**Six-axis industrial robot arm for welding and handling**

**Who needs it and why**
- Small and mid-sized metal shops with changing batches. They buy from local dealers, whose fitters install and service the arm.
- We expect to build 200 a year.

**What it must do**
- Carry 15 kg at a reach of 2018 mm, from the base's upright axis to the wrist centre.
- Take tools whose centre of mass lies 80 mm ahead of the tool face and 50 mm beside its axis.
- Return to a point within ±0.1 mm.
- Travel: base 290°, shoulder 210°, elbow 240° in all; forearm roll ±165°, wrist bend ±105°, tool roll ±300°.
- Speed: 160°/s on the first three axes, 320°/s forearm roll, 270°/s on the last two.
- Lead a torch's hose pack, up to 18 mm thick, to the tool without wrapping it round the wrist.
- Carry one air line and one signal line, protected, as far as the elbow.

**Safety**
- Hold the load when power fails.
- Stop the three main axes mechanically if control is lost.

**Where it stands**
- Floor or pedestal, on M16 anchors. The base, without the cabinet's plugs, stays within a 480 mm square.
- IP54, 0 to 45 °C.
- Supply 380 V three-phase through a separate cabinet; 7300 W rated motor power.
- Tool face to ISO 9409-1-50-4-M6.

**Installing and service**
- At most 270 kg, lifted by one sling.
- Axis positions survive six months without power.
- A fitter can change any motor without unbolting the robot.

# The design

**What full stretch asks of each axis**

I number the axes J1 to J6 from the floor up. The links are 150 mm from J1 to J2, 770 mm to J3, then 1082 mm along a forearm that lies 190 mm above J3. Stretched out, that is 150 + 770 + √(1082² + 190²) = 2018.6 mm.

The tool's centre of mass lies √(218² + 50²) = 224 mm from J5, since the tool face is 138 mm out. At full stretch the payload loads J3 with 15 × 9.81 × 1.32 = 194 N·m and J2 with 15 × 9.81 × 2.09 = 308 N·m. I estimate the links' own weight at 200 and 670 N·m. J3 must therefore hold about 395 N·m and J2 about 980. J5 carries 33 N·m of tool and about 4 of its own.

**An open chain instead of a parallel link**

A parallel link would let the J3 motor sit at the shoulder. It would take 6.2 × 9.81 × 0.77 = 47 N·m of motor weight off J2. But crank and link fall into line twice a turn, 180° apart, so the elbow could never travel 240°. I put each big drive on its own joint and let the upper arm swing beside the turntable, with the J2 and J3 motors on the other side.

**Three big joints**

J2 and J3 have cycloidal reducers with built-in output bearings, so neither casting needs a bearing seat.

- J2: a 3 kW motor through 145 to 1 gives 1100 N·m rated, against 980.
- J3: a 1.5 kW motor through 126 to 1. The reducer's 412 N·m is the limit, against 395.
- J1: no weight to lift. I estimate 180 kg·m² at full stretch, so its 1690 N·m peak reaches 160°/s in about 0.3 s. Its bearing is rated for 3920 N·m of tilt, against an estimated 3210 at J2's peak.

The J1 motor could stand on the turntable, where it would be easy to change. But the upper arm sweeps one side there, and the J2 motor and harness loop take the other. I hang it inside the base, 78.75 mm off centre. A 24-tooth pinion drives an 81-tooth gear under a hollow reducer: 81/24 × 36.75 = 124 to 1. The price is access from below.

**A wrist with a free middle**

The hose pack has to pass through the centre of J6, so no shaft may run there. Motors behind the elbow would need two nested shafts along the forearm and more bevel gears, each with play. I put two 200 W motors in the fork instead. They cost 1.3 × 9.81 × (0.76 + 0.82) = 20 N·m of J3's torque.

A belt drives the J5 strain wave reducer in one cheek: 26/22 × 100 = 118 to 1, 40 N·m rated against 37. The second belt turns a short shaft on the J5 axis in the other cheek. A mitre pair and a 24/48 spur pair lead round the middle to a hollow reducer, 100 to 1 in all. J6 gives 37 N·m against 15 × 9.81 × 0.05 = 7. A full turn of J5 moves J6 by only a hundredth of a turn, which the controller cancels. The hose pack runs between the wrist's ears and out through a 21 mm sleeve.

J4 has a 400 W motor beside its axis and a belt, so that the wrist cables can pass through its hollow reducer. It gives 75 N·m against 37 with the wrist bent square.

**Iron up to the elbow, aluminium beyond**

The links are hollow and carry bosses, pads and stops. At 200 a year, cored sand castings suit them. Base, turntable and upper arm are ductile iron: with the same section in aluminium the upper arm would bend about 2.4 times as far (170 against 70 GPa). From the elbow on, weight loads J3, so elbow, tube, fork and wrist are A356, tempered to T6. Casting asks for 1 to 2° of draft on most walls, inside corners of about 3 mm and 2.5 mm to mill off the seats.

Plates are laser cut. Gears are hobbed and carburised, shafts turned. The hub caps are printed in nylon powder and the fork covers formed from ABS sheet, since neither needs a closed mould.

**Stops that give way**

At the drive's peak a stop must not set; in a runaway it should be the fuse. J2 meets steel cups, 16 mm outside and 12.5 inside, at 132 mm radius: 3000 / 0.132 = 22.7 kN over 78 mm² is 290 MPa, under S355's yield. J3's smaller cups see 1029 / 0.096 = 10.7 kN and 285 MPa. Gravity can come on top: with the links level the cups may see (3000 + 980) / 0.132 = 30 kN and (1029 + 395) / 0.096 = 15 kN, about 390 MPa, and set. They must then be renewed. So the rule is missed there: the cups need thicker walls before release, and their folding has to be worked out again. J1 has a steel finger in a slot of the base, which takes 1690 / 0.131 = 12.9 kN. I estimate that the cups fold by 21 and 18 mm and the finger bends by 26 mm in a full-speed runaway. All are changed from outside. Full speed here means 186, 185 and 180°/s on J1, J2 and J3. At 5000 rpm the motors could reach 242, 207 and 238°/s, and J3's cups would have to fold by 18 × (238 / 180)² = 31 mm, more than the 30 mm they have. The servo drives of J1 to J3 are therefore set to trip by themselves at 3800, 4400 and 3700 rpm, which is 184, 182 and 176°/s. If such a trip fails too, a stop can be overrun. That stays open until J3's cups are longer and all three stops are worked out for 5000 rpm.

**Cables and hoses**

Two plugs at the rear of the base bring power and signals. The bundle rises through a 44 mm sleeve in J1, loops freely behind J2 and J3, where it is 33 mm across, and runs inside the upper arm between them. Air and tool signals end at the elbow's rear plate. From there the hose pack runs outside the forearm, with 430 mm of free length to take J4's twist.

Covers and cable entries sit on foam; most grease rooms are closed by O-rings and lip seals. A lithium cell keeps the turn counters alive.

**Putting it together**

The J1 reducer goes on the base and the turntable on its output, then gear, motor and plate from below. The J2 drive and the upper arm with its stops follow, then the elbow, built aside with its J3 drive. J4, tube, fork and wrist come next, then the wrist motors and belts, and the fork's covers last. For lifting, J1 is pinned and one M16 eye bolt in the elbow takes the sling.

**Check against the brief**

- Payload and reach: the reach of 2018 mm is met, 15 kg there isn't shown yet. By estimate J3 works at 96% of its rating at full stretch and J2 at 89%, so the controller limits the duty there: it slows the cycle before the mean torque of either axis passes its rating. J3's reducer leaves 412 − 194 = 218 N·m for the links, which I put at 200, so their weight must be summed piece by piece. The hose pack isn't in these sums, so its weight counts as payload.
- Tool's centre of mass: not yet shown, J5 at 37 of 40 N·m by estimate. The wrist's own share, for which 40 − 33 = 7 N·m are left, has to be worked out from its parts.
- Repeatability: to be tested.
- Travel: met on a pedestal, 330°, 238°, 270°, ±185°, ±120°, ±360° against 290°, 210°, 240°, ±165°, ±105°, ±300°. On the floor the elbow's boss, 92 mm in radius, touches down when the upper arm is 33° under level, since (516 − 92) / 770 = sin 33°. That leaves J2 211°, with no margin. To spare the cabinet's plugs, J2 is barred beyond 140° forward where J1 is over 130°; 228° remain.
- Speed: to be tested. The motors are rated near 3000 rpm, but J5 at 270°/s needs 270/6 × 118 = 5300 and J2 at 160°/s needs 3900. The motors are therefore ordered for a top speed of 5000 rpm on J1 to J3 and 6000 on J4 to J6.
- Hose pack: the 21 mm bore clears its 18 mm; its life under J4's twist and J5's bend is to be tested.
- Air and signals to the elbow: met, one 6 mm air hose and one signal cable run inside the castings, and in sleeves where they loop outside.
- Holding without power: met; the J2 brake gives 16 × 145 = 2320 N·m against 980 and J3's 8 × 126 = 1008 against 395. J4's and J5's give 1.3 × 91 = 118 and 1.3 × 118 = 153 against 37, J6's 1.3 × 100 = 130 against 7. J4 to J6 are braked through their belts, so a torn belt frees that axis. The manual therefore has each belt renewed after 10 000 hours or four years, whichever comes first, and the tool set down before anyone reaches under it. That age is my choice, and a running test of the belts has still to bear it out.
- Mechanical stops: fitted on J1 to J3 and sized for the servo drives' overspeed trips, but J2's and J3's cups still need thicker walls, and J3's more length; runaway to be tested. It overloads the output bearings, so the reducers must be checked afterwards. Moving the J1 stop to suit a cell is missed. Behind a fence closer than the arm's full swing a runaway could reach people, so the turntable needs bolt-in blocks that meet the finger earlier. They must hold the up to 42 kN at which the finger bends, with only about 15 mm of iron over the middle of its groove for their threads, so rim and screws have to be worked out together. The model doesn't have the blocks yet, and the robot can't be released without them.
- Base: met, 415 × 392 mm within the 480 mm square, on eight M16 anchors.
- IP54 and 0 to 45 °C: to be tested.
- Supply: met, 380 V; 2000 + 3000 + 1500 + 400 + 200 + 200 = 7300 W.
- Tool face: met, four M6 on a 50 mm circle.
- Mass and lifting: met by estimate, 241 of at most 270 kg, on an eye bolt for 700 kg.
- Positions without power: met by calculation, 2.4 Ah / 0.3 mA = 8000 h, eleven months from a fresh cell against six.
- Motors changed in place: missed for J1. The robot must be unbolted and set on an open stand 400 mm high. Left on that stand for good it could stay bolted, but it has to work from the floor too. The base must therefore be cast taller, with a door in front through which the motor is lowered and drawn out; the base's stiffness and the reach to the motor's screws must then be checked. The model doesn't have that base yet, and the robot can't be released without it. The other five are changed where it stands. Each brake comes off with its motor, so the manual has the fitter first sling or prop whatever that axis carries, up to 980 N·m at J2 and 395 at J3.

design.py (build123d, millimetres) builds the pieces and their assembly, and ends with product, the parts list, where each made piece names the folder of its shop programs. Its other words: bodies: what moves as one, the first standing still; joins: how the copies of a body hold; joints: a tree, each at 0 in the pose drawn; couples: gears, screws, belts and cables; cables: drawn only; order: each copy with the way it comes from, and how far; show: about six seconds of the product at work; stands: false if it is held, hung or bolted down; mounted: what a wall, door or bench holds; in_place: wound, tied or threaded where it sits; yearly: how many are made in a year; spec: the ratings, loads, sizes and flows of such a product; drives: what moves each axis; tools: tool points with their payload; unit: two parts of one bought reducer or screw; tolerances: datums, sizes and fits that matter, by piece. Part 1 of 5:

FILE: design.py
"""Six-axis welding and handling robot, 15 kg at 2018 mm."""

import functools
import math
from collections import namedtuple

from build123d import *


# ---------------------------------------------------------------- axes and pose
SHOULDER_X, SHOULDER_Z = -150, 516  # J2, from the J1 axis and the floor
ARM_LENGTH = 770  # J2 to J3
ELBOW_RISE = 190  # J3 to the forearm axis
FOREARM_LENGTH = 1082  # along the forearm axis to the wrist centre
LEAN, DIP, NOD = 36, 7.5, 63  # upper arm back from upright, forearm under level, wrist down from the forearm
J1_RANGE, J2_RANGE, J3_RANGE = (-165, 165), (-150, 88), (-80, 190)  # J2 from upright, J3 from square; plus is up and back
# On a pedestal the upper arm clears the base by 20 in every pose; for the cabinet's plugs, the controller bars J2 under -140 where J1 is over 130.
J4_RANGE, J5_RANGE, J6_RANGE = (-185, 185), (-120, 120), (-360, 360)
J1_OVERRUN, OVERRUN = 1, 2  # degrees from a software limit to the hard stop's buffer, at the milled lug and at the cast ones
PAYLOAD = 15

# ---------------------------------------------------------------- shop sizes
DRAFT, STOCK, BLEND = 1.5, 2.5, 3  # of castings; those of aluminium are tempered to T6
LEAD = 0.5  # lead-in chamfer of bores and spigots
MOUTH = 1  # chamfer where a cable enters a sleeve
SLIP = 0.04  # a spigot under its bore
TIGHT = 0.04  # a pressed piece over its bore
RACE = 0.02  # a bearing's seat under its outer ring, N7 in aluminium
AIR = 0.45  # drawn between the turning parts of a bought unit
GASKET, GASKET_GAP = 1.5, 1  # closed-cell foam, as drawn and as squeezed; an M5 washer in each of its screw holes is the plate's stop
WASHER = {4: (4.3, 9, 0.8), 5: (5.3, 10, 1), 10: (10.5, 20, 2)}  # ISO 7089
GROOVE = {1.5: (2, 1.2), 2: (2.7, 1.5), 2.5: (3, 2)}  # for an O-ring's cord: width and depth
SEAL_LEAD = 1  # lead-in of a bore that an O-ring slides into
PITCH = {3: 0.5, 4: 0.7, 5: 0.8, 6: 1, 8: 1.25, 10: 1.5, 12: 1.75, 16: 2}
TAP_DRILL = {3: 2.5, 4: 3.3, 5: 4.2, 6: 5, 8: 6.8, 10: 8.5, 12: 10.2, 16: 14}
CLEAR = {3: 3.4, 4: 4.5, 5: 5.5, 6: 6.6, 8: 9, 10: 11, 12: 13.5}
HEAD = {3: 5.5, 4: 7, 5: 8.5, 6: 10, 8: 13, 10: 16, 12: 18}  # ISO 4762
SOCKET = {3: 2.5, 4: 3, 5: 4, 6: 5, 8: 6, 10: 8, 12: 10}
STANDOFF_FLATS = {3: 5.5, 5: 8}
POINT = 0.3  # height of a drill's point over its diameter


def sin(degrees):
    return math.sin(math.radians(degrees))


def cos(degrees):
    return math.cos(math.radians(degrees))


def tan(degrees):
    return math.tan(math.radians(degrees))


def polar(r, angle, centre=(0, 0)):
    return (centre[0] + r * cos(angle), centre[1] + r * sin(angle))


def ring(circle, count, start=0, centre=(0, 0)):
    return [polar(circle / 2, start + 360 * k / count, centre) for k in range(count)]


def corners(x, y):
    return [(x, y), (-x, y), (-x, -y), (x, -y)]


SLOPE = tan(DRAFT)

# A set of screws: thread, length, places on their face, depth of the tapped holes.
Bolts = namedtuple("Bolts", "size length spots depth")

# ---------------------------------------------------------------- bought drives
# AC servos: flange square, its thickness, pilot and its height, bolt circle, screw, body square, lengths of stator, brake and encoder,
# squares of brake and encoder, shaft, its length, key, rotor diameter.
Servo = namedtuple("Servo", "flange thick pilot high circle screw body stator brake encoder brake_side encoder_side shaft reach key rotor")
J1_SERVO = Servo(100, 12, 95, 5, 115, 8, 100, 112, 42, 26, 100, 76, 19, 40, 6, 56)
J2_SERVO = Servo(130, 14, 110, 5, 145, 8, 124, 118, 44, 28, 96, 90, 22, 50, 8, 72)
J3_SERVO = J1_SERVO._replace(stator=100, encoder=28, encoder_side=100)
J4_SERVO = Servo(60, 7, 50, 3, 70, 5, 60, 68, 31, 22, 60, 40, 14, 26, 5, 34)
WRIST_SERVO = J4_SERVO._replace(stator=52)
SERVO_SOCKET = 10  # height of every socket
SERVO_SCREW = {8: 25, 5: 12}  # length for each thread
KEY_HIGH = 0.4  # a key stands so much of its width above the shaft
INPUT_SCREW, INPUT_END = Bolts(5, 30, [(0, 0)], 16), 16  # holds a cycloidal unit's input gear on the motor shaft; what it clamps

# Reducers, measured from the seat of the case flange: flange diameter and thickness, spigot and its depth, output diameter
# and height, bore, input diameter and how far it stands behind the seat, ratio.
Reducer = namedtuple("Reducer", "flange thick spigot depth output height bore input behind ratio")
J1_UNIT = Reducer(245, 52, 200, 14, 180, 60, 56, 80, 20, 36.75)
J2_UNIT = Reducer(221, 22, 186, 33, 160, 45, J2_SERVO.shaft, 40, 43, 145)
J3_UNIT = Reducer(159, 18, 130, 24, 104, 41, J3_SERVO.shaft, 34, 40, 126)
J4_UNIT = Reducer(147, 11, 115, 32.5, 97, 25, 36, 54, 40.5, 50)
J5_UNIT = Reducer(95, 8, 74, 25.5, 62, 19, 21, 34, 31.5, 100)
J6_UNIT = Reducer(115, 9, 90, 27.5, 76, 21, 29, 42, 33.5, 50)
J1_CASE, J1_OUT = Bolts(10, 55, ring(222, 14, 90), 18), Bolts(12, 80, ring(150, 9, 10), 23)
J2_CASE, J2_OUT = Bolts(10, 40, ring(204, 16), 21), Bolts(10, 35, ring(140, 15), 22)
J3_CASE, J3_OUT = Bolts(8, 35, ring(145, 12, 15), 19.5), Bolts(10, 35, ring(80, 9), 20)
J4_CASE, J4_OUT = Bolts(5, 20, ring(132, 12, 15), 11), Bolts(5, 20, ring(72, 12), 7.5)
J5_CASE, J5_OUT = Bolts(3, 16, ring(84, 12, 15), 10), Bolts(4, 16, ring(44, 8, 22.5), 6)
J6_CASE, J6_OUT = Bolts(4, 35, ring(102, 12, 15), 10.5), Bolts(4, 8, ring(57, 12), 6)
J1_IN, J4_IN = Bolts(5, 16, ring(68, 6), 9), Bolts(4, 16, ring(45, 6), 6)
J5_IN, J6_IN = Bolts(3, 14, ring(27.5, 6), 4.5), Bolts(3, 12, ring(35.5, 6), 4.5)
J1_CASE_SUNK, J1_OUT_GRIP, J1_RACE, INPUT_PILOT, WAVE_STEP = 12, 60, 92, 3, 5  # WAVE_STEP: a strain wave output stands so far out of its case
RACE_LAND = (4, 3.5, 7)  # the output bearing of a reducer: how much larger than the output, from and to
PLUG, PLUG_PITCH, PLUG_LONG, PLUG_COLLAR = 10, 1, 8, (14, 3)  # grease plugs DIN 908
GREASE_NIPPLE_D = 10  # thread, major diameter
GREASE_NIPPLE_DEEP = 5.5  # length of the thread
GREASE_NIPPLE_AF = 11  # hexagon, across flats
GREASE_NIPPLE_BODY = 3  # height of the hexagon
GREASE_NIPPLE_ANGLE = 0  # the head's lean from the thread's axis
GREASE_NIPPLE_Z = 3  # height at which the head's axis leaves the thread's
GREASE_NIPPLE_OUT = 0  # along the head's axis to its foot
GREASE_NIPPLE_HEAD = 6.5  # diameter of the head's bead, which the coupler grips
# O-rings of the grease rooms: cord round a motor's pilot; cord and depth on a cycloidal case's spigot; bore and cord on the J1 output and the J1 motor plate.
PILOT_CORD, CASE_RING, J1_OUT_RING, J1_PLATE_RING = 1.5, (2, 7), (168, 2), (206, 2.5)

# Hard stops. They act between the castings, and every part that wears is seen and changed from outside, with the robot standing.
# J1: a steel finger stands in a slot of the base and reaches into a groove under the turntable's rim, where it meets a lug. Its two plugs cushion
#   a touch at set-up speed (1.2 J) and then lie flush; the finger bears the drive's peak (13 kN, 230 MPa) without a set. In a runaway at full speed,
#   load and reach (920 J) it is the fuse: it bends 26 mm at 28 to 42 kN, which tilts the J2 bearing with 5000 N m and that of J3 with 2400.
# J2, J3: a horn on the upper arm's inner side carries two crush buffers, steel cups on one screw each, which meet a lug of the turntable or the elbow.
#   At the drive's peak (22.7 and 10.7 kN) their walls bear 290 and 285 MPa, without a set. In a runaway they fold at a steady force: that of J2 by 21 mm
#   at 35 kN (740 J), that of J3 by 18 mm at 15 kN (270 J).
# A runaway loads the output bearings over their lasting ratings: finger or buffer is then renewed, and the reducers are checked for play.
FINGER = [(154, 135), (192, 135), (192, 232), (144, 301), (138, 301), (138, 319), (124, 319), (124, 275), (154, 222)]  # y and z
FINGER_THICK, FINGER_PLAY, FINGER_CORNER, FINGER_BOLTS = 30, 1, 2, Bolts(8, 50, [(0, 150), (0, 180)], 14)
FINGER_BOSS, FINGER_BOSS_Z, FINGER_SLOT_Z = 86, (118, 215), (124, 235)  # width of the boss; heights of the boss and of its slot
J1_BUFFER, J1_BUFFER_AT, J1_BUFFER_OUT, J1_BUFFER_ROOM = (8, 15), (131, 311), 3, (10, 8)  # diameter and length; y and z; how far it stands out; where it bulges
J1_GROOVE, J1_GROOVE_DEEP, J1_GROOVE_CORNER, J1_NOTCH = (118, 141.5), 18, 3.5, 42  # at J1 zero the finger slides out through the notch in the rim
Buffer = namedtuple("Buffer", "outside bore long foot screw")
J2_BUFFER, J3_BUFFER = Buffer(16, 12.5, 46, 10, Bolts(6, 20, [(0, 0)], 12)), Buffer(12, 9.8, 38, 8, Bolts(5, 16, [(0, 0)], 10))
BUFFER_RIM = (1.5, 2)  # spreads the load on the lug: how far it stands out, its thickness
# Radii of horn and lug at their roots, radius and height on the arm of the buffers' axes, the horn's angle on the arm, angle from there to each buffer's middle.
Stop = namedtuple("Stop", "buffer inner outer middle height angle half")
J2_STOP, J3_STOP = Stop(J2_BUFFER, 124, 144, 132, 69, 6, 29), Stop(J3_BUFFER, 88, 108, 96, 57, 259, 20)
LUG_BACKING, HORN_BACKING = 18, (138, 116)  # the wall behind the J2 lug; radius and top of the pad that ties the J2 horn to its hub; both feed them as they freeze
HEAD_GAP = 2  # over the heads of a reducer's case screws

# Spur gears: module, teeth, face width.
Gear = namedtuple("Gear", "module teeth width")
J1_PINION, J1_WHEEL = Gear(1.5, 24, 20), Gear(1.5, 81, 18)
J6_PINION, J6_WHEEL = Gear(1, 24, 10), Gear(1, 48, 8)
BACKLASH = 0.06
PINION_HUB, PINION_SCREW, J1_WHEEL_SUNK = (32, 12), 5, 6
J1_CENTRES = J1_PINION.module * (J1_PINION.teeth + J1_WHEEL.teeth) / 2
J6_CENTRES = J6_PINION.module * (J6_PINION.teeth + J6_WHEEL.teeth) / 2
MITRE = Gear(1, 20, 4.5)
MITRE_BACK, MITRE_HUB, MITRE_BORE, MITRE_PIN_AT = 20, 16, 8, 16.5  # hub end and cross pin from the apex
MITRE_PIN, MITRE_PIN_WALL, MITRE_PIN_SLOT = 2.5, 0.5, 0.3  # ISO 8752: 17 N m in shear against the motor's 1.9
SET_SCREW = 4

# HTD 5M belts, 9 wide: teeth of the driven pulley, of the motor's pulley, of the belt.
Belt = namedtuple("Belt", "driven driver teeth")
J4_BELT, J5_BELT, J6_BELT = Belt(40, 22, 55), Belt(26, 22, 155), Belt(22, 22, 126)
BELT_PITCH, BELT_WIDTH, BELT_BACK, BELT_LAND = 5, 9, 1.17, 0.57
BELT_TOOTH = [(0.6, 1.9), (1.2, 1.3), (1.45, 0)]  # half a tooth: along the belt, under the land
GROOVE_W, GROOVE_DEEP = 3.2, 2.2
PULLEY_HUB, PULLEY_HUB_D, PULLEY_FACE, PULLEY_RIM, PULLEY_RIM_D = 7, 27, 11, 1.5, 39
PULLEY_SCREW_Z = -(PULLEY_FACE + PULLEY_HUB) / 2 - PULLEY_RIM
J4_PULLEY_RIM, J5_PULLEY_RIM, J5_PULLEY_BORE = 68, 44, 16


def pitch_radius(teeth):
    return teeth * BELT_PITCH / (2 * math.pi)


def centres(belt):
    """Distance between a belt's two shafts."""
    a, b = pitch_radius(belt.driven), pitch_radius(belt.driver)
    half = (belt.teeth * BELT_PITCH - math.pi * (a + b)) / 4
    return half + math.sqrt(half ** 2 - (a - b) ** 2 / 2)


# Harness ports: a flanged cable entry, on a gasket and a milled pad, whose spigot lines a cored hole
PORT_HOLE, PORT_PAD, PORT_FLANGE, PORT_NECK = 52, (92, 64), (90, 62, 6), (50, 20)
PORT_BORE, PORT_SPIGOT = 44, (49, 18)
LOOP_SLEEVE, NECK_BORE = 35, 38  # the sleeve, 1 thick, of the loops behind J2 and J3, and the neck in which it is tied
PORT = Bolts(5, 14, [(-36, 0), (36, 0)], 8)
# Diameter and place in the bundle of each motor's power and encoder cable, the upper arm's earth lead, and the tool's air hose and signal cable;
# in the order in which they leave it. The thick ones nest between the four wrist cables, so that the loops' bundle is 33 across.
NEST_R, LANE_R = 12, 13.3
LANES = {"J1": [(9, (0, 0)), (6, (10, 0))], "J2": [(11, polar(LANE_R, 0)), (6, polar(LANE_R, 50))], "earth": [(4, polar(LANE_R, 287))],
         "J3": [(9, polar(NEST_R, 90)), (6, polar(LANE_R, 135))], "J4": [(7, polar(NEST_R, 180)), (6, polar(LANE_R, 220))],
         "tool": [(6, polar(LANE_R, 315)), (6, polar(LANE_R, 258))], "J5": [(7, (3.8, 3.8)), (6, (3.8, -3.8))], "J6": [(7, (-3.8, 3.8)), (6, (-3.8, -3.8))]}
# Bulkhead fittings of the tool's lines: thread, pitch, its length, across flats, height of the hexagon, diameter and height of the mouth, bore.
Bulkhead = namedtuple("Bulkhead", "size pitch long flats thick mouth high bore")
AIR_UNION, TOOL_SOCKET = Bulkhead(14, 1, 16, 17, 4, 12, 12, 6), Bulkhead(16, 1.5, 10, 19, 4, 15, 14, 10)

# ---------------------------------------------------------------- base
BELL = [(194, 0), (192.5, 50), (177, 146), (140, 240)]  # radius and height: a straight foot, then an arc
BELL_FLAT, BELL_WALL = 179, 12
DECK_R, DECK_Z, LEDGE_Z, LEDGE_R = 121, 248, 204, 127  # the reducer's seat above, the motor plate's below
FOOT_EDGE, FOOT_FROM, FOOT_THICK, FOOT_CHAMFER, FOOT_CORNER = 184, 66, 20, 16, 8
ANCHOR_D, ANCHORS = 18, [*corners(163, 135), *corners(135, 163)]  # for M16
DOWEL_D, DOWEL_DEEP, DOWELS = 10, 12, [(-148, -148), (148, 148)]  # H7
INLET, INLET_BOSS, INLET_WAY = (156, 51, 226), 28, 6  # the J1 grease nipple on the far side: radius, angle and height; width of its boss; passage
SIDE_Y, SIDE_Z, SIDE_PAD = FINGER[1][0], 64, (144, 120)  # a hatch on the far side, to the J1 motor's plugs and the drains
SIDE_WINDOW, SIDE_COVER = (100, 72), (132, 104)
SIDE_BOLTS = Bolts(5, 12, [*corners(58, 44), (0, 44), (0, -44)], 9)
SOLE_COVER, SOLE_COVER_R, SOLE_THICK, SOLE_RECESS = 345, 199, 5, 6.5  # shuts the bell from below
SOLE_BOLTS = Bolts(4, 12, ring(382, 4, 45), 8)
LUG_X, LUG_W, LUG_R = -176, 52, 18
BOX_X, BOX_W, BOX_TOP = 196, 172, 186
BOX_Z, WINDOW = 98, (124, 138)
PANEL, PANEL_THICK = (156, 170), 5
PANEL_BOLTS = Bolts(5, 12, [*corners(70, 77), (0, 77), (0, -77), (70, 16), (-70, 16)], 9)
SOCKET_CUT, SOCKET_AT = (82, 35), [(0, 49), (0, -17)]  # two bulkhead housings of size 16B, 9 apart over their levers
SOCKET_FLANGE, SOCKET_BODY, SOCKET_INSERT = (113, 43, 5), (93, 43, 29), (78, 33, 14)
LEVER_SPAN, LEVER_THICK, LEVER_BAR, LEVER_PIVOT, LEVER_END = 57, 2.5, 7, (22, 17), (60, 12)  # each has two locking levers, drawn open
SOCKET_BOLTS = Bolts(4, 10, corners(51.5, 16), PANEL_THICK)
EARTH, EARTH_LUG, EARTH_WASHER = Bolts(5, 8, [(92, -48)], 8.5), (9, 0.8, 18), (10, 0.6)  # under the J1 motor plate
HARNESS_AT, HARNESS_STAND = (0, 16), 80  # the harness's clamp, behind the connector plate
BOARD, BOARD_THICK, BOARD_AT, BOARD_STAND = (60, 26), 1.6, (16, 0), 10  # behind the side cover
BOARD_BOLTS, BOARD_PLUG, BOARD_CELL = Bolts(3, 6, [(-26, 0), (26, 0)], PANEL_THICK), (0, -8), (-6, 8)
CELL, CELL_TIP = (14.3, 50.3), (5.1, 1.2)  # size AA
ARM_EARTH, ARM_EARTH_BOSS = EARTH._replace(spots=[(-90, 0)]), 24  # on the upper arm's inner face, from its upper port
UNION_AT = (0, -59)  # the tool's air
HOLDER_AT, HOLDER_THREAD, HOLDER_FLANGE, HOLDER_BODY = (-32, 0), (20, 1.5, 8), (26, 6), (18, 52)  # in the side cover, opens outward
HOLDER_CAP, HOLDER_CAP_THREAD = (22, 4), (16, 1, 5.7)
J1_PLATE_R, J1_PLATE_THICK, J1_PLATE_PILOT, J1_PLATE_SPIGOT = 136, 16, 3, J1_UNIT.spigot - 2 * SLIP
J1_PLATE = Bolts(8, 30, [polar(114, a) for a in (0, 60, 120, 240, 300)], 16)
J1_PLUGS, PINION_HOLE = [(20, 78), (20, -78)], 44  # these plugs drain the gears' room at an overhaul
J1_SLEEVE_D, J1_SLEEVE_BORE, J1_SLEEVE_SEAT, J1_SLEEVE_COLLAR, J1_SLEEVE_TOP = 50, 44, 52, (56, 2), 324
FIXTURE_D = 6.6  # holes that hold a casting on the mill's table
BASE_FIXTURE = [J1_CASE.spots[k] for k in (2, 5, 9, 12)]

# ---------------------------------------------------------------- turntable
DISC = [(146, 303), (146, 322), (118, 347), (107, 348), (107, 366)]  # radius and height
CHEEK_R, CHEEK_NEAR, CHEEK_RING = 105, 56, 116
CHEEK = [(45, 448, 20), (45, 290, 5), (-142, 290, 5), (-272, 454, 12)]  # x, z and radius of the corners under the J2 boss
CHEEK_FAR = [(44, 650), (44, 535), (54, 456), (78, 388), (112, 303)]  # y and z of the far face
CHEEK_ROOM = [(-230, 424), (-160, 330), (-144, 330), (-128, 352), (33, 352), (33, 436), (-30, 508), (-50, 446), (-90, 409), (-160, 394)]
CHEEK_WALL = 10
J2_SEAT_Y, J2_SEAT_R, J2_MOTOR_Y, J2_RECESS_R, J2_SPOT, GREASE_GAP = -59, 111, -8, 90, 172, 4
J2_PLUGS = [(0, 76), (0, -76)]
TURN_PORT = (-12, 90, 404)
J1_SEAL, SEAL_SEAT, TURN_BORE = (J1_SLEEVE_D, 72, 8), 10, 58
VENT_AT, VENT_DEEP, VENT_WAY = (60, -10), 11, (6, 2)  # lets old grease out above the J1 reducer: radius and angle, thread, channel

# ---------------------------------------------------------------- upper arm; x from J2 along the arm, z outward from the robot's middle plane
ARM_INNER, ARM_WALL = 88, 8
# x, half width, height where the chamfer starts, half width and height of the outer face
ARM_ROWS = [(0, 111, 138, 92, 157), (45, 112, 138, 91, 157), (96, 110, 155, 80, 184), (292, 80, 155, 48, 184),
            (675, 76, 155, 46, 184), (757, 80, 100, 54, 122), (ARM_LENGTH, 80, 100, 54, 122)]
ARM_ROOM = (98, 674)
J2_SKIRT, J3_SKIRT = (113, 121, 60, 115), (81.5, 87, 46, 91)  # inner and outer radius, from and to
GATE_FLAT = 120.5  # where the runner is milled off the J2 skirt
J2_FLOOR, J3_FLOOR = 120, 103  # where the output screws bear
HUB_POCKET_R, HUB_POCKET_END, HUB_POCKET_HALF, HUB_CAST = 83, 86, 68, 123
J2_SPOT_D, J3_SPOT_D = 158, 99
J2_RELIEF, J3_RELIEF, RELIEF_DEEP = 88, 54, 3  # cast hollows in the middle of each hub
J2_FIXTURE, J3_FIXTURE = ring(48, 3, 60), ring(32, 2, 90)
HUB_HOLE = 16  # reaches the output's grease plug
RAMP_POCKET = [(684, 40), (785, 49)]
ARM_PORTS, ARM_PORT_RISE = (235, 560), 3
CAP_Z, CAP_THICK, CAP_RIB, CAP_RIB_HIGH, CAP_GAP, CAP_POST, CAP_BLEND = 131, 3, 14, 8, 1.5, 9, 36
J2_CAP, J3_CAP = Bolts(4, 30, ring(106, 3), 9), Bolts(4, 25, ring(80, 3, 20), 8)
SINK = (9, 2.5)  # head of ISO 10642 M4

# ---------------------------------------------------------------- elbow; from J3, x backward along the forearm, y away from the arm
BARREL_R, BARREL_FRONT, BARREL_REAR, BARREL_WALL = 82, -303, -98, 9
WEB = [(-92, -38, 40), (-273, 87, 5), (-273, 160, 5), (-94, 160, 4), (-94, 90, 2), (72, 90, 5), (72, 64, 3)]  # x, z and radius of its corners
WEB_HALF, WEB_BLEND, J3_BOSS_R = 42, 8, 92
WEB_POCKET, WEB_FLOOR = [(-222, 68), (-106, -12), (-106, 84), (-222, 84)], 12
ARCH_ROOM = (36, 18)  # cores out the arch from the web's pocket: diameter and depth
WEB_PADS = [(-32, 58, 94, 30), (46, 64, 98, 28)]  # a strip and a lug on top of the web: x from, to, top, half width
NOSE_POCKET, NOSE_CORNER, NOSE_Z, NOSE_FLOOR = (60, 28), 9.5, 77, -252
KEEL = (-250, -190, 46, 90, 20)  # x from, to, z from, to, half width
BLOCK_X, BLOCK_Z, BLOCK_Y = (-198, -128), (160, 232), 84  # ribbed block on the arm's side
RIB_W, RIB_FOOT, RIB_Y = 12, 48, 78
BUMP, BUMP_BOSS = (-164, 44, 70, 22), (32, 62)  # x, z, length, height; radius and z of the arch on it
PAD_X, PAD_LONG, PAD_HALF, PAD_HIGH = (-212, -114), 18, 27, 7
PAD_BOLTS = Bolts(6, 0, [(x, y) for x in PAD_X for y in (-17, 17)], 9)  # for a wire feeder
J3_SEAT_Y, J3_SEAT_R, J3_MOTOR_Y, J3_RECESS_R, J3_SPOT = -44, 81, 4, 76, 144
J3_PLUGS = [(0, 59), (0, -59)]
ELBOW_PORT = (-170, 87)
TWIN_AT, TWIN, TWIN_SPAN, TWIN_SCREW = (-112, 150), (18, 34, 16), 20, Bolts(5, 25, [(0, 0)], 10)  # clamps the J3 motor's cables, level with the port
SIGHT_AT, SIGHT_BOSS, SIGHT_DEEP = (-254, 82, 158), 44, 30  # a plugged hole through which the J4 belt is led on and its tension is read
SIGHT_THREAD, SIGHT_HEAD = (32, 1.5, 10), (37, 4)
JACK, JACK_BOSS = Bolts(6, 20, [(0, 0)], 19), (16, 11)  # a set screw from above pushes the J4 motor's plate down to tension the belt
REAR_UNION, REAR_SOCKET = (-16, 38), (16, 38)  # the tool's air and signals, for the feeder and valves on the barrel
# The robot is lifted by one eye bolt DIN 580 M16 (700 kg) in the J3 boss, with J1 pinned at zero, J2 at 0 and J3 at -80. The eye is then its highest point,
# plumb over its weight, and the sling touches nothing. Not fitted in use
EYE_X, EYE_Y, EYE_PAD, EYE_BOLT = 108, -8, (42, 40), Bolts(16, 27, [(0, 0)], 31)  # its seat; the pad's width and half thickness
HATCH_R, HATCH_HALF, HATCH_DROP, HATCH_LIP = 62, 34, 90, 14  # opening behind the rear plate
CHANNEL_DROP = 93  # floor under the J4 motor: clears its slots' whole travel and the core's shift
REAR_THICK, REAR_R, REAR_HALF, REAR_DROP = 4, 80, 41, 95
REAR_BOLTS = Bolts(4, 12, [polar(72, a) for a in (-40, 25, 90, 155, 220)], 9)
J4_SHELF, SHELF_BORE, SHELF_DROP, SHELF_SPOT = 57.5, 76, 10, 124  # carries the J4 motor's plate, so far behind the reducer's seat
J4_PLATE_THICK, J4_PLATE_R, J4_PLATE_HOLE = 6, 58, 40
J4_PLATE = Bolts(5, 16, [polar(49, a) for a in (0, 60, 120, 180)], 11)
J4_SLEEVE = (33, 29, 56, 6, 72)  # outside, bore, flange, its thickness, how far it reaches behind the seat
SLOT_PLAY = 2  # each way, to tension a belt

# ---------------------------------------------------------------- forearm tube; z forward from the J4 seat
TUBE_R, TUBE_WALL, TUBE_END = 54, 7, 371
ROOT_COLLAR = [(BARREL_R, 1), (BARREL_R, 26), (76, 32), (62, 33), (TUBE_R, 68)]
FORK_COLLAR = [(TUBE_R, 306), (62, 309), (73, 320), (73, TUBE_END)]
TUBE_RECESS = [(75, 18), (58.5, 21)]  # radius and depth over the J4 unit
# The tool's hose pack runs from the feeder to a swivel holder on the collar's far side, which leaves it 430 to take the twist of J4, then through holders
# on top of the fork, down between the cheeks and the wrist's ears, and out through the J6 sleeve. The holders come with the pack
HOSE_FLAT, HOSE_FLAT_Z, HOSE_FLAT_LONG, HOSE_BOLTS = 70, 345, 40, Bolts(6, 0, [(-12, 0), (12, 0)], 9)
FORK_HOSE_AT, HOSE_RIB = [(245, 87.5), (330, 89.5)], (14, 17)  # x and z of the fork's holders; width and depth of the rib under each, which the cheeks feed as it freezes
TUBE_FLANGE, TUBE_GROOVE, TUBE_BORE, TUBE_MOUTH, TUBE_MOUTH_Z = 37.5, (84, 4.15), 50, 84, 345

# ---------------------------------------------------------------- fork; from the wrist centre, x backward
FORK_END = FOREARM_LENGTH + BARREL_FRONT - TUBE_END
COVER_R = 59
COVER = [(44, 39, -25), (230, 80, 60), (348, 82, 150), (398, 73, 8), (398, -10, 8), (237, -10, -60)]  # x, z and radius of each corner, minus if hollow
FORK_RIM, FORK_R, FORK_EDGE = 4, 66, 8
FORK_OUTLINE = [(30, 60, 40), (48, 47, 18), (229, 87, 66), (352, 90, 120), (420, 74, 10), (420, -47, 10), (225, -44, 300)]  # the body between the covers
FORK_ROOM = [(140, 60, 0), (230, 80, 60), (350, 82, 110), (392, 72, 6), (392, -40, 3), (225, -37.5, 300), (140, -46, 0)]
FORK_GAP, FORK_BODY, FORK_FLOOR, FORK_SIDE, FORK_ROOT = 57, 70, 66, 78, 150  # half widths; where the cheeks join
FORK_BACK, FORK_SPIGOT, FORK_BORE = 16, 4, 56
FORK_GRIP, FORK_HOLE, FORK_SPOT = 14, 13, 20.8  # the screws' washers lie on spot faces, which are cut from behind through their holes
GROMMET_RIM, GROMMET_LIP, GROMMET_DROP = (62, 2), (58, 2), 14  # holds the wrist's cables in that bore
FORK_BOLTS = Bolts(10, 35, corners(42, 28), 22)
FORK_PIN, FORK_PIN_LONG, FORK_PIN_DEEP, FORK_PIN_AT = 6, 16, 10, (0, 56)
FORK_PIN_HOLE = (6.1, 6.5)  # diameter and depth: the pin only clocks the fork, the spigot centres it
POCKET_INSET, POCKET_CORNER, COVER_TOP, COVER_SHEET, COVER_DRAFT = 9, 5.5, 98, 3, 5
COVER_WALL = 2.6  # the sheet as thinned by forming
COVER_FOAM, COVER_SHOULDER, COVER_HEAD, COVER_HOLE = 5, (4, 6), (7, 3), 5  # shoulder screws set the foam's squeeze and let the cover grow
COVER_GAP = COVER_SHOULDER[1] - COVER_WALL
COVER_BOLTS = Bolts(3, 7, [polar(54.5, 110), polar(54.5, 180), polar(54.5, 260), (130, 53.3), (130, -29.3), (250, 75.8), (250, -5.5), (393.5, 32)], 9)
J5_SEAT_Y, J5_BOSS_R, J5_BOSS_BEVEL = -48.5, 48, 1.5  # the bevel is cast, so that facing the seat leaves no sharp rim
CHEEK_BEARING, CHEEK_WAY = (80, 100, 10, 59), 103  # bore, outside, width, y of its shoulder; its way in through the belt's pocket
CHEEK_FLOAT, CHEEK_PLAY = 0.5, 0.02  # the trunnion slides in it, g6, since the J5 reducer locates the wrist
MOTOR_RISE, MOTOR_WINDOW = 36, (68, 62)
WRIST_PLATE, WRIST_PLATE_THICK = (98, 60), 5
WRIST_PLATE_BOLTS = Bolts(4, 12, [(41, 20), (41, -20), (-41, 0)], 9)
BELT_Y = J5_UNIT.behind - J5_SEAT_Y + PULLEY_FACE / 2
END_CAP, END_CAP_Z, END_CAP_THICK, END_CAP_PLAY = (111, 118), 9, 3, 1.5  # floats in the cast mouth of the motors' room
END_CAP_SPIGOT, END_CAP_FOAM, END_CAP_BOSS = (103.5, 96, 19), (7.5, 10), (10, 10)
END_CAP_PINS = Bolts(4, 20, [(162, -11), (162, 29)], FORK_FLOOR - FORK_GAP)  # screws whose ends enter the cap, clear of the belts

# ---------------------------------------------------------------- wrist; from the wrist centre, z toward the tool
WRIST_R, WRIST_HALF, WRIST_SEAT = 54, 53, 94
WRIST_TOP, WRIST_FLARE = [(30, 41), (WRIST_R, 50)], 70  # from there it widens to the J6 reducer's flange
FACET, FACETS = 0.8, (225, 315)  # depth and angles of the flats that run down from the near ear
FAR_EAR, NEAR_EAR, EAR_RELIEF = 19, (-32.5, -17), 52
EAR_BORE, EAR_SEAT, EAR_SPOT_Y, EAR_CAP, EAR_CAP_RIM = 56, 54, -20, 3.5, (55.6, 1)  # the cap goes in through the trunnion's pilot
WHEEL_ROOM, PINION_ROOM, J6_MESH = (54, 47), 29, 56.5
SHAFT_BEARING = (10, 26, 12)  # double-row angular contact 3000
SHIM = (19, 26, 0.5)  # DIN 988, a pack on each side of those bearings; leaves go from one to the other to set the mitres' mesh
PINION_BEARING_Z, CIRCLIP_GROOVE = 31, (27.2, 1.3)
RETAINER_Z = PINION_BEARING_Z + SHAFT_BEARING[2] + SHIM[2]  # a forked plate clamps the pinion's bearing; its screws lie beside the pinion
RETAINER, RETAINER_Y, RETAINER_FORK, RETAINER_THICK = (42, 12), 27.5, (20, 28, 4), 3  # bar; the fork's gap, outside and reach past the shaft
RETAINER_BOLTS, RETAINER_ROOM = Bolts(3, 10, [(-17, RETAINER_Y), (17, RETAINER_Y)], 8), (45, 21)
GREASE_WAY, GREASE_WAY_AT = 4, (18, 38)  # grease goes in at the mitres, through here to the spur gears, and out beside those, whose plug stays out until the wrist has run warm
GREASE_IN, GREASE_OUT = (31, 0), (0, 57)  # y and z of the two plugs, on the wrist's underside
CROSS_BEARING_Y, J6_COLLAR = J6_CENTRES + MITRE_BACK, 45
TRUNNION = Bolts(4, 20, ring(68, 6), 9)
TRUNNION_END, TRUNNION_LIP, TRUNNION_PILOT, TRUNNION_SUNK, MITRE_WAY = 71, 85, 5, 6, 22
CROSS_SEAL, TRUNNION_NOSE = (WRIST_SERVO.shaft, SHAFT_BEARING[1], 7), (36, 77.5)  # a lip seal keeps the grease from the J6 belt; diameter and y of the nose that holds it
SHAFT_TIP, SHAFT_NECK, SHAFT_SPACER, CROSS_KEY = 8, 13, 14, (10, 3, BELT_Y)  # tip from the apex; key: length, depth, y of its middle
J6_SLEEVE = (25, 21, 29, 1, 123)  # outside, bore, collar, its thickness, end
J6_SEAL, J6_GASKET = (J6_SLEEVE[0], 32, 4), 0.5  # lip seal in the flange hub; gasket paper under the reducer's flange
J6_SEAT = WRIST_SEAT + J6_GASKET
END_RING, END_RING_LIP, END_RING_PLAY = 17, (84, 8), 0.2  # height; bore of its lip and where that begins; play on the reducer
HUB_THICK, HUB_SKIRT, HUB_SUNK = 8, 3, 4.5  # between the J6 output and the tool flange
FLANGE_Z, FLANGE_D, FLANGE_PILOT, FLANGE_BOLTS = 138, 82, (42, 2), Bolts(4, 10, ring(71, 8, 22.5), HUB_THICK)
FLANGE_SEAT, FLANGE_SUNK = J6_SEAT + J6_UNIT.height + HUB_THICK, (7.5, 4.5)  # the screws' heads lie under the spigot's foot
FLANGE_PIN, FLANGE_PIN_OUT, FLANGE_PIN_AT = 4, 4, polar(28.5, 165)  # stands out of the hub both ways, and clocks the flange to the J6 output
ISO_FACE, ISO_STEP, ISO_RECESS, ISO_DEEP, ISO_BORE = 63, 6, 31.5, 6, 28  # ISO 9409-1-50-4-M6
ISO_THREAD, ISO_HOLES, ISO_PIN, ISO_PIN_AT = 6, ring(50, 4, 45), 6, (25, 0)

# ---------------------------------------------------------------- faces that carry features, each in its piece's coordinates, z out of the metal
X, Y, Z = Vector(1, 0, 0), Vector(0, 1, 0), Vector(0, 0, 1)


def face(origin, normal, x_dir=X):
    return Plane(origin=origin, x_dir=x_dir, z_dir=normal)


BASE_TOP, BASE_SOLE, BASE_LEDGE = face((0, 0, DECK_Z), Z), face((0, 0, 0), -Z), face((0, 0, LEDGE_Z), -Z)
BASE_REAR, BASE_SHOULDER, BASE_INLET = face((BOX_X, 0, BOX_Z), X, Y), face((0, 0, BELL[-1][1]), Z), face((*polar(*INLET[:2]), INLET[2]), polar(1, INLET[1]), Z)
BASE_SIDE, FINGER_BACK, FINGER_SEAT = (face((0, y, z), Y, -X) for y, z in ((SIDE_Y, SIDE_Z), (SIDE_Y, 0), (FINGER[0][0], 0)))
FINGER_FLANKS = [face((side * FINGER_THICK / 2, *J1_BUFFER_AT), X * side, Y) for side in (-1, 1)]
TURN_SOLE, TURN_SEAT = face((0, 0, DISC[0][1]), -Z), face((0, 0, DECK_Z + J1_UNIT.height), -Z)
TURN_NEAR, TURN_FAR = face((SHOULDER_X, J2_SEAT_Y, SHOULDER_Z), -Y), face((SHOULDER_X, J2_MOTOR_Y, SHOULDER_Z), Y)
TURN_PORT_FACE = face(TURN_PORT, Y)
TURN_VENT = face((*polar(*VENT_AT), DISC[-1][1] - SLOPE * abs(polar(*VENT_AT)[1])), Z)
J2_WELL, J3_WELL = (unit.thick - seat + case.size + HEAD_GAP for unit, seat, case in ((J2_UNIT, J2_SEAT_Y, J2_CASE), (J3_UNIT, J3_SEAT_Y, J3_CASE)))  # floor of each skirt, over the case screws
J2_FACE, J3_FACE = J2_UNIT.height - J2_SEAT_Y, J3_UNIT.height - J3_SEAT_Y
ARM_J2_IN, ARM_J3_IN = face((0, 0, J2_WELL), -Z), face((ARM_LENGTH, 0, J3_WELL), -Z)
ARM_J2_OUT, ARM_J3_OUT = face((0, 0, J2_FLOOR), Z), face((ARM_LENGTH, 0, J3_FLOOR), Z)
ARM_PORT_FACES = [face((x, 0, ARM_INNER - ARM_PORT_RISE), -Z) for x in ARM_PORTS]
ARM_EARTH_FACE = face((ARM_PORTS[1], 0, ARM_INNER), -Z)
ELBOW_NEAR, ELBOW_FAR = face((0, J3_SEAT_Y, 0), -Y), face((0, J3_MOTOR_Y, 0), Y)
ELBOW_FRONT, ELBOW_REAR = face((BARREL_FRONT, 0, ELBOW_RISE), -X, -Y), face((BARREL_REAR, 0, ELBOW_RISE), X, Y)
ELBOW_PORT_FACE, ELBOW_TWIN, ELBOW_SIGHT = face((*ELBOW_PORT, ELBOW_RISE), Y), face((TWIN_AT[0], ELBOW_PORT[1], TWIN_AT[1]), Y), face(SIGHT_AT, Y)
ELBOW_EYE, TUBE_HOSE, FORK_HOSES = face((EYE_X, EYE_Y, 0), X, Y), face((-HOSE_FLAT, 0, HOSE_FLAT_Z), -X, Z), [face((x, 0, z), Z, Y) for x, z in FORK_HOSE_AT]
ELBOW_JACK = face((BARREL_FRONT + J4_SHELF + J4_PLATE_THICK / 2, 0, ELBOW_RISE + BARREL_R), Z)
ELBOW_SHELF, ELBOW_TOP = face((BARREL_FRONT + J4_SHELF, 0, ELBOW_RISE), X, Y), face((0, 0, ELBOW_RISE + BARREL_R + PAD_HIGH), Z)
FORK_REAR, END_CAP_FACE = face((FORK_END, 0, 0), X, Y), face((FORK_ROOT - END_CAP_PLAY, 0, END_CAP_Z), X, Y)
FORK_NEAR, FORK_FAR = face((0, -FORK_FLOOR, 0), -Y), face((0, FORK_FLOOR, 0), Y)
WRIST_END = face((0, 0, WRIST_SEAT), Z)
WRIST_NEAR, WRIST_FAR = face((0, NEAR_EAR[0], 0), -Y), face((0, WRIST_HALF, 0), Y)
WRIST_INLET, WRIST_OUTLET = (face((-WRIST_R, *at), -X, Y) for at in (GREASE_IN, GREASE_OUT))
RETAINER_SEAT, MITRE_PIN_FACE = face((0, 0, RETAINER_Z), Z), face((MITRE_HUB / 2, 0, MITRE_PIN_AT), X, Y)
BASE_RECESS = BASE_SOLE.offset(-SOLE_RECESS)
J1_PLATE_Z = LEDGE_Z - J1_PLATE_THICK
PLATE_UNDER = face((0, 0, 0), -Z)
BOARD_FACE, HARNESS_FACE = face((*BOARD_AT, 0), -Z), face((*HARNESS_AT, 0), -Z)
J5_FACE = J5_SEAT_Y + J5_UNIT.height
J5_MOTOR, J6_MOTOR = [(math.sqrt(centres(belt) ** 2 - MOTOR_RISE ** 2), MOTOR_RISE) for belt in (J5_BELT, J6_BELT)]

# ---------------------------------------------------------------- zero marks, all on the far, the rear or the under side
# At J1 zero a 10 mm pin drops through the turntable into the base, and also locks J1 for lifting and service; at the zero of each other axis a 6 mm gauge enters a pair of notches.
ZERO, J1_PIN, J1_ZERO, J1_ZERO_DEEP = 6, 10, polar(131, 30), 12
Notch = namedtuple("Notch", "on angle start end deep")  # its face, and there its direction and the radii between which the cutter runs
TURN_ZERO, ELBOW_ZERO = Notch(TURN_NEAR, 0, 116, 128, 6), Notch(ELBOW_NEAR, 35, 86, 98, 5)
ARM_ZEROS = [Notch(face((x, 0, low), -Z), 90 - mate.angle, inner - ZERO, outer + ZERO, 4) for x, (inner, outer, low, _), mate in ((0, J2_SKIRT, TURN_ZERO), (ARM_LENGTH, J3_SKIRT, ELBOW_ZERO))]
BARREL_ZERO, TUBE_ZERO = Notch(ELBOW_FRONT, 180, 79, 88, 6), Notch(face((-BARREL_R, 0, 0), -X, Z), 0, -4, 7, 4)
FORK_ZERO, EAR_ZERO = Notch(FORK_FAR.offset(FORK_SIDE - FORK_FLOOR), 90, 62.5, 72, 22), Notch(WRIST_FAR, 180, 51, 60, 6)
WRIST_ZERO, FLANGE_ZERO = Notch(WRIST_END, 180, 56, 63, 5), Notch(face((0, 0, FLANGE_Z - FLANGE_SEAT - ISO_STEP), Z), 180, 39, 46, 4)

# ---------------------------------------------------------------- the links in the pose
ARM = Plane((SHOULDER_X, 0, SHOULDER_Z), x_dir=(sin(LEAN), 0, cos(LEAN)), z_dir=-Y).location
ELBOW = Pos(SHOULDER_X + ARM_LENGTH * sin(LEAN), 0, SHOULDER_Z + ARM_LENGTH * cos(LEAN)) * Rot(0, -DIP, 0)
TUBE = ELBOW * ELBOW_FRONT.location
FORK = ELBOW * Pos(-FOREARM_LENGTH, 0, ELBOW_RISE)
WRIST = FORK * Rot(0, -90 - NOD, 0)
J2_TRAVEL = tuple(end - LEAN for end in J2_RANGE)
J3_TRAVEL = tuple(end + LEAN + DIP for end in J3_RANGE)
J5_TRAVEL = tuple(end + NOD for end in J5_RANGE)
# The angles, on the face that carries each lug, at which the finger or the buffers' middles lie when they meet it.
J1_LUG = (J1_RANGE[1] + J1_OVERRUN - 90, J1_RANGE[0] - J1_OVERRUN + 270)
J2_LUG = (90 - J2_RANGE[0] + OVERRUN + J2_STOP.angle + J2_STOP.half, 450 - J2_RANGE[1] - OVERRUN + J2_STOP.angle - J2_STOP.half)
J3_LUG = (90 + J3_RANGE[1] + OVERRUN + J3_STOP.angle + J3_STOP.half, 450 + J3_RANGE[0] - OVERRUN + J3_STOP.angle - J3_STOP.half)
Hub = namedtuple("Hub", "name inside outside unit sunk screws spot relief fixture cap skirt stop")
HUBS = [Hub("J2", ARM_J2_IN, ARM_J2_OUT, J2_UNIT, J2_FACE - J2_WELL, J2_OUT, J2_SPOT_D, J2_RELIEF, J2_FIXTURE, J2_CAP, J2_SKIRT, J2_STOP),
        Hub("J3", ARM_J3_IN, ARM_J3_OUT, J3_UNIT, J3_FACE - J3_WELL, J3_OUT, J3_SPOT_D, J3_RELIEF, J3_FIXTURE, J3_CAP, J3_SKIRT, J3_STOP)]


# ================================================================ features
def flipped(spots):
    """The same places, seen from the other side of their face."""
    return [(x, -y) for x, y in spots]


def shifted(spots, by):
    return [(x + by[0], y + by[1]) for x, y in spots]


def servo_spots(servo, centre=(0, 0)):
    return ring(servo.circle, 4, 45, centre)


def outline(points, radius=0):
    clockwise = sum(a[0] * b[1] - a[1] * b[0] for a, b in zip(points, [*points[1:], points[0]])) < 0
    with BuildSketch() as sketch:
        Polygon(*(points[::-1] if clockwise else points), align=None)
        if radius:
            fillet(sketch.vertices(), radius)
    return sketch.sketch


def rounded(points):
    """An outline whose corners (x, y, radius) each have their own radius."""
    with BuildSketch() as sketch:
        Polygon(*[point[:2] for point in points], align=None)
        for x, y, radius in points:
            if radius:
                fillet(sketch.vertices().sort_by_distance((x, y, 0))[0], radius)
    return sketch.sketch


def tangent(point, radius, side, centre=(0, 0)):
    """Where a line from the point touches a circle; side 1 is anticlockwise from the point."""
    x, y = point[0] - centre[0], point[1] - centre[1]
    return polar(radius, math.degrees(math.atan2(y, x) + side * math.acos(radius / math.hypot(x, y))), centre)


def round_ended(points, radius, tip, centre=(0, 0)):
    """Corners (x, y, radius) in clockwise order, closed by a tangent arc that passes the angle tip."""
    start, end = tangent(points[0], radius, 1, centre), tangent(points[-1], radius, -1, centre)
    with BuildSketch() as sketch:
        with BuildLine():
            Polyline(start, *[point[:2] for point in points], end)
            ThreePointArc(end, polar(radius, tip, centre), start)
        make_face()
        for x, y, corner in points:
            fillet(sketch.vertices().sort_by_distance((x, y, 0))[0], corner)
    return sketch.sketch


def pad(size, radius=0, centre=(0, 0)):
    return outline(shifted(corners(size[0] / 2, size[1] / 2), centre), radius)


def stadium(size, centre=(0, 0), angle=0):
    with BuildSketch() as sketch:
        with Locations(centre):
            SlotOverall(*size, rotation=angle)
    return sketch.sketch


def turn(points, on=Plane.XY, mode=Mode.ADD, arc=360):
    """Revolves an outline of radii and heights about the face's normal."""
    revolve(on * (Plane.XZ * outline(points)), Axis(on.origin, on.z_dir), arc, mode=mode)


def prism(sketch, on, height, draft=0, mode=Mode.ADD):
    """Extrudes a sketch from a face, narrowing by the draft; a negative height goes into the face."""
    with BuildPart() as lump:
        extrude(sketch, abs(height), taper=draft)
        if height < 0:
            mirror(about=Plane.XY, mode=Mode.REPLACE)
    add(on.location * lump.part, mode=mode)


def both_ways(sketch, on, half, draft=DRAFT, mode=Mode.ADD):
    """Extrudes to each side of a parting, with draft."""
    with BuildPart() as lump:
        extrude(sketch, half, taper=draft)
        mirror(about=Plane.XY)
    add(on.location * lump.part, mode=mode)


def blend(link, radius=BLEND, where=lambda at: True, select=Select.NEW):
    """Rounds a casting's inside corners: those that the last feature left, or all at certain places."""
    sides, part = {}, link.part.solid()
    for side in part.faces():
        for edge in side.edges():
            sides.setdefault(edge, []).append(side)

    def hollow(edge):
        a, b = (sides[edge][k].normal_at(edge @ 0.5) for k in (0, -1))
        return a.dot(b) < 0.98 and part.is_inside(edge @ 0.5 + (a - b).normalized() / 20)

    fillet([edge for edge in link.edges(select) if where(edge @ 0.5) and hollow(edge)], radius)


def port_pad(on, height):
    """The raised seat of a cable entry."""
    prism(stadium([size + 2 * SLOPE * height for size in PORT_PAD]), on.offset(-height), height, DRAFT)


def holes(on, spots, points):
    """Cuts one revolved outline at each place."""
    with BuildPart() as tool:
        turn(points)
    with Locations(*[on.location * Pos(x, y) for x, y in spots]):
        add(tool.part, mode=Mode.SUBTRACT)


def drill(on, spots, d, depth):
    holes(on, spots, [(0, 0), (d / 2, 0), (d / 2, -depth), (0, -depth)])


def bore(on, d, depth, spot=(0, 0), lead=LEAD):
    holes(on, [spot], [(0, 0), (d / 2 + lead, 0), (d / 2, -lead), (d / 2, -depth), (0, -depth)])


def sealed_bore(on, d, depth, spot=(0, 0)):
    """A pilot whose mouth takes an O-ring under the flange."""
    wide, deep = GROOVE[PILOT_CORD]
    drill(on, [spot], d + 2 * wide, deep)
    bore(on.offset(-deep), d, depth - deep, spot)


def face_groove(o_ring, top):
    hole, cord = o_ring
    wide, deep = GROOVE[cord]
    tube(hole, hole + 2 * wide, top - deep, top, Mode.SUBTRACT)


def ream(on, spots, d, depth):
    """Blind dowel holes, H7, drilled a little deeper."""
    core, deep = d / 2 - 0.1, depth + 0.5
    holes(on, spots, [(0, 0), (d / 2, 0), (d / 2, -depth), (core, -depth), (core, -deep), (0, -deep - 2 * POINT * core)])


def tap(on, bolts, spots=None):
    """Blind threads, drilled three pitches deeper."""
    core, deep = TAP_DRILL[bolts.size], bolts.depth + 3 * PITCH[bolts.size]
    holes(on, spots or bolts.spots, [(0, 0), (bolts.size / 2, 0), (bolts.size / 2, -bolts.depth), (core / 2, -bolts.depth), (core / 2, -deep), (0, -deep - POINT * core)])


def counterbore(on, bolts, depth, sunk):
    wide = (HEAD[bolts.size] + 1) / 2
    holes(on, bolts.spots, [(0, 0), (wide, 0), (wide, -sunk), (CLEAR[bolts.size] / 2, -sunk), (CLEAR[bolts.size] / 2, -depth), (0, -depth)])


def countersink(on, bolts, depth):
    wide, core = SINK[0] / 2, CLEAR[bolts.size] / 2
    holes(on, bolts.spots, [(0, 0), (wide, 0), (core, core - wide), (core, -depth), (0, -depth)])

def hexagon(on, across, height, mode=Mode.ADD):
    prism(outline(ring(across / cos(30), 6)), on, height, mode=mode)


def tube(bore, outside, low, high, mode=Mode.ADD, edge=0):
    """A ring or disc about z, its outer edges chamfered."""
    r = outside / 2
    rim = [(r - edge, low), (r, low + edge), (r, high - edge), (r - edge, high)] if edge else [(r, low), (r, high)]
    turn([(bore / 2, low), *rim, (bore / 2, high)], mode=mode)


def level(z, normal=Z):
    return face((0, 0, z), normal)


def key_top(shaft, key):
    return shaft / 2 + KEY_HIGH * key


def keyway_top(shaft, key):
    return key_top(shaft, key) + 0.3


def keyway(shaft, key, low, high):
    """A keyed bore along z, the keyway toward x."""
    tube(0, shaft, low, high, Mode.SUBTRACT)
    reach = keyway_top(shaft, key)
    prism(pad((reach, key), 0, (reach / 2, 0)), level(low), high - low, mode=Mode.SUBTRACT)


def radial(r, z):
    """The face that looks along x at a radius and height."""
    return face((r, 0, z), X, Y)


def flank(gear, teeth, backlash):
    """Radii and half angles of an involute tooth, from root to tip."""
    pitch = gear.module * teeth / 2
    base, root, tip = pitch * cos(20), pitch - 1.25 * gear.module, pitch + gear.module
    low = max(base, root + 0.35 * gear.module)

    def half(r):
        a = math.acos(base / r)
        return math.degrees((math.pi * gear.module / 2 - backlash) / (2 * pitch) + tan(20) - math.radians(20) - math.tan(a) + a)

    return [(root, half(low) + math.degrees(0.25 * gear.module / root)), *[(r, half(r)) for r in (low, (low + tip) / 2, tip)]]


def gear_outline(gear):
    side, step = flank(gear, gear.teeth, BACKLASH), 360 / gear.teeth
    rise, fall = ([polar(r, way * half) for r, half in side] for way in (-1, 1))
    with BuildLine(mode=Mode.PRIVATE) as tooth:
        Line(*rise[:2])
        ThreePointArc(*rise[1:])
        RadiusArc(rise[-1], fall[-1], -side[-1][0])
        ThreePointArc(*fall[:0:-1])
        Polyline(fall[1], fall[0], polar(side[0][0], step - side[0][1]))
    return Face(Wire([edge.rotate(Axis.Z, k * step) for k in range(gear.teeth) for edge in tooth.edges()]))


def pulley_outline(teeth):
    r = pitch_radius(teeth) - BELT_LAND
    with BuildSketch() as pulley:
        Circle(r)
        with PolarLocations(r - GROOVE_DEEP + GROOVE_W, teeth):
            SlotOverall(2 * GROOVE_W, GROOVE_W, mode=Mode.SUBTRACT)
    return pulley.sketch


def sector(inner, outer, start, end):
    with BuildSketch() as band:
        Circle(outer)
        Circle(inner, mode=Mode.SUBTRACT)
        add(outline([(0, 0), *[polar(2 * outer, start + (end - start) * k / 3) for k in range(4)]]), mode=Mode.INTERSECT)
    return band.sketch


def ray_slot(wide, angle, start, end):
    """A slot along a radius, between the middles of its round ends."""
    return stadium((end - start + wide, wide), polar((start + end) / 2, angle), angle)


def wedge(inner, outer, angles, back):
    """A sector whose two flanks are set back, parallel to its radii."""
    with BuildSketch() as block:
        add(sector(inner, outer, *angles))
        for angle in angles:
            add(ray_slot(2 * back, angle, 0, outer + 1), mode=Mode.SUBTRACT)
    return block.sketch


def stop_lug(stop, angles, on):
    """Cast on a face that looks toward the arm; its flanks lie square to the buffers that meet them."""
    rise = stop.height + on.origin.Y
    prism(wedge(stop.inner, stop.outer, angles, stop.buffer.long / 2 - SLOPE * rise), on, rise + stop.buffer.outside / 2 + BUFFER_RIM[0], DRAFT)


def buffer_seats(hub):
    """The drafted flanks of a horn, at the buffers' axes."""
    stop, seats = hub.stop, []
    for side in (-1, 1):
        flank = Pos(hub.inside.origin.X, 0) * Rot(0, 0, stop.angle + side * stop.half) * Pos(stop.middle, -side * stop.buffer.long / 2, stop.height)
        seats.append(Plane(flank * face((0, 0, 0), (0, side * cos(DRAFT), -sin(DRAFT))).location))
    return seats


def notch(mark):
    prism(ray_slot(ZERO, mark.angle, mark.start, mark.end), mark.on, -mark.deep, mode=Mode.SUBTRACT)


def plug_hole(on, deep, way=PLUG - PLUG_PITCH):
    """The thread of a taper plug or a nipple in a cast face, and the passage behind it."""
    drill(on.offset(1), [(0, 0)], PLUG, VENT_DEEP + 1)
    drill(on, [(0, 0)], way, deep)


# ================================================================ base
def bell(inset, top):
    """The bell with its four flats, inset from the outside and cut off at top."""
    foot, *arc = [(r - inset, z) for r, z in BELL]
    with BuildPart() as dome:
        with BuildSketch(Plane.XZ):
            with BuildLine():
                Polyline((0, arc[-1][1]), (0, 0), foot, arc[0])
                ThreePointArc(*arc)
                Line(arc[-1], (0, arc[-1][1]))
            make_face()
        revolve(axis=Axis.Z)
        prism(pad((2 * (BELL_FLAT - inset),) * 2), Plane.XY, top, 1, Mode.INTERSECT)
    return dome.part


def side_pad(sole=0):
    """Carries the side cover, and above it the J1 stop."""
    (wide, high), top = SIDE_PAD, FINGER_BOSS_Z[1]
    neck = high + (wide - FINGER_BOSS) / 2
    half = [(wide / 2 + SLOPE * high, sole, 0), (wide / 2, high, 10), (FINGER_BOSS / 2 + SLOPE * (top - neck), neck, 10), (FINGER_BOSS / 2, top, 12)]
    return rounded([*half, *[(-x, z, radius) for x, z, radius in reversed(half)]])


@functools.cache
def base_blank():
    top = BELL[-1][1]
    foot = [(FOOT_FROM, FOOT_FROM), (FOOT_EDGE, FOOT_FROM), (FOOT_EDGE, FOOT_EDGE - FOOT_CHAMFER), (FOOT_EDGE - FOOT_CHAMFER, FOOT_EDGE), (FOOT_FROM, FOOT_EDGE)]
    with BuildPart() as base:
        add(bell(0, top))
        turn([(0, top), (DECK_R + 0.5, top), (DECK_R, DECK_Z), (0, DECK_Z)])
        with BuildSketch() as feet:
            with PolarLocations(0, 4):
                Polygon(*foot, align=None)
            fillet(feet.vertices(), FOOT_CORNER)
        extrude(amount=FOOT_THICK, taper=DRAFT)
        prism(pad((-LUG_X, LUG_W), LUG_R, (LUG_X / 2, 0)), Plane.XY, top, 1)  # front lug
        reach = INLET[0] + tan(1) * INLET[2]
        prism(pad((reach, INLET_BOSS + 2 * tan(1) * top), 10, (reach / 2, 0)), Plane.XY.rotated((0, 0, INLET[1])), top, 1)  # boss of the grease nipple
        prism(side_pad(), FINGER_BACK, -SIDE_Y / 2)
        with BuildPart(mode=Mode.PRIVATE) as box:  # connector box
            prism(pad((BOX_X + 20, BOX_W + 2 * SLOPE * BOX_TOP), 8, (BOX_X / 2 + 10, 0)), Plane.XY, BOX_TOP, DRAFT)
            split(bisect_by=BASE_REAR, keep=Keep.BOTTOM)
        add(box.part)
        blend(base, 4, select=Select.ALL)
    return base.part


@functools.cache
def base_room():
    """Inside of the bell and the box."""
    with BuildPart() as room:
        add(bell(BELL_WALL, LEDGE_Z + 14))
        turn([(0, LEDGE_Z), (LEDGE_R, LEDGE_Z), (LEDGE_R + 4, DECK_Z), (0, DECK_Z)], mode=Mode.SUBTRACT)
        fillet(room.faces().sort_by(Axis.Z)[-1].edges(), BLEND)
        prism(pad(WINDOW, 10), BASE_REAR, -BOX_X / 2)
        prism(pad(SIDE_WINDOW, 10), BASE_SIDE, -SIDE_Y / 2)
        behind = FINGER_SEAT.offset(-FINGER_BOLTS.depth)
        prism(pad((FINGER_BOSS, DECK_Z), 10, (0, FINGER_BOSS_Z[0] + DECK_Z / 2)), behind, SIDE_Y / 2, mode=Mode.SUBTRACT)
    return room.part


def sole_outline(grow=0):
    with BuildSketch() as sole:
        Rectangle(SOLE_COVER + 2 * grow, SOLE_COVER + 2 * grow)
        Circle(SOLE_COVER_R + grow, mode=Mode.INTERSECT)
        fillet(sole.vertices(), 20)
    return sole.sketch


def finger_slot():
    low, high = FINGER_SLOT_Z
    return pad((FINGER_THICK + FINGER_PLAY, high - low), 9.5, (0, (low + high) / 2))
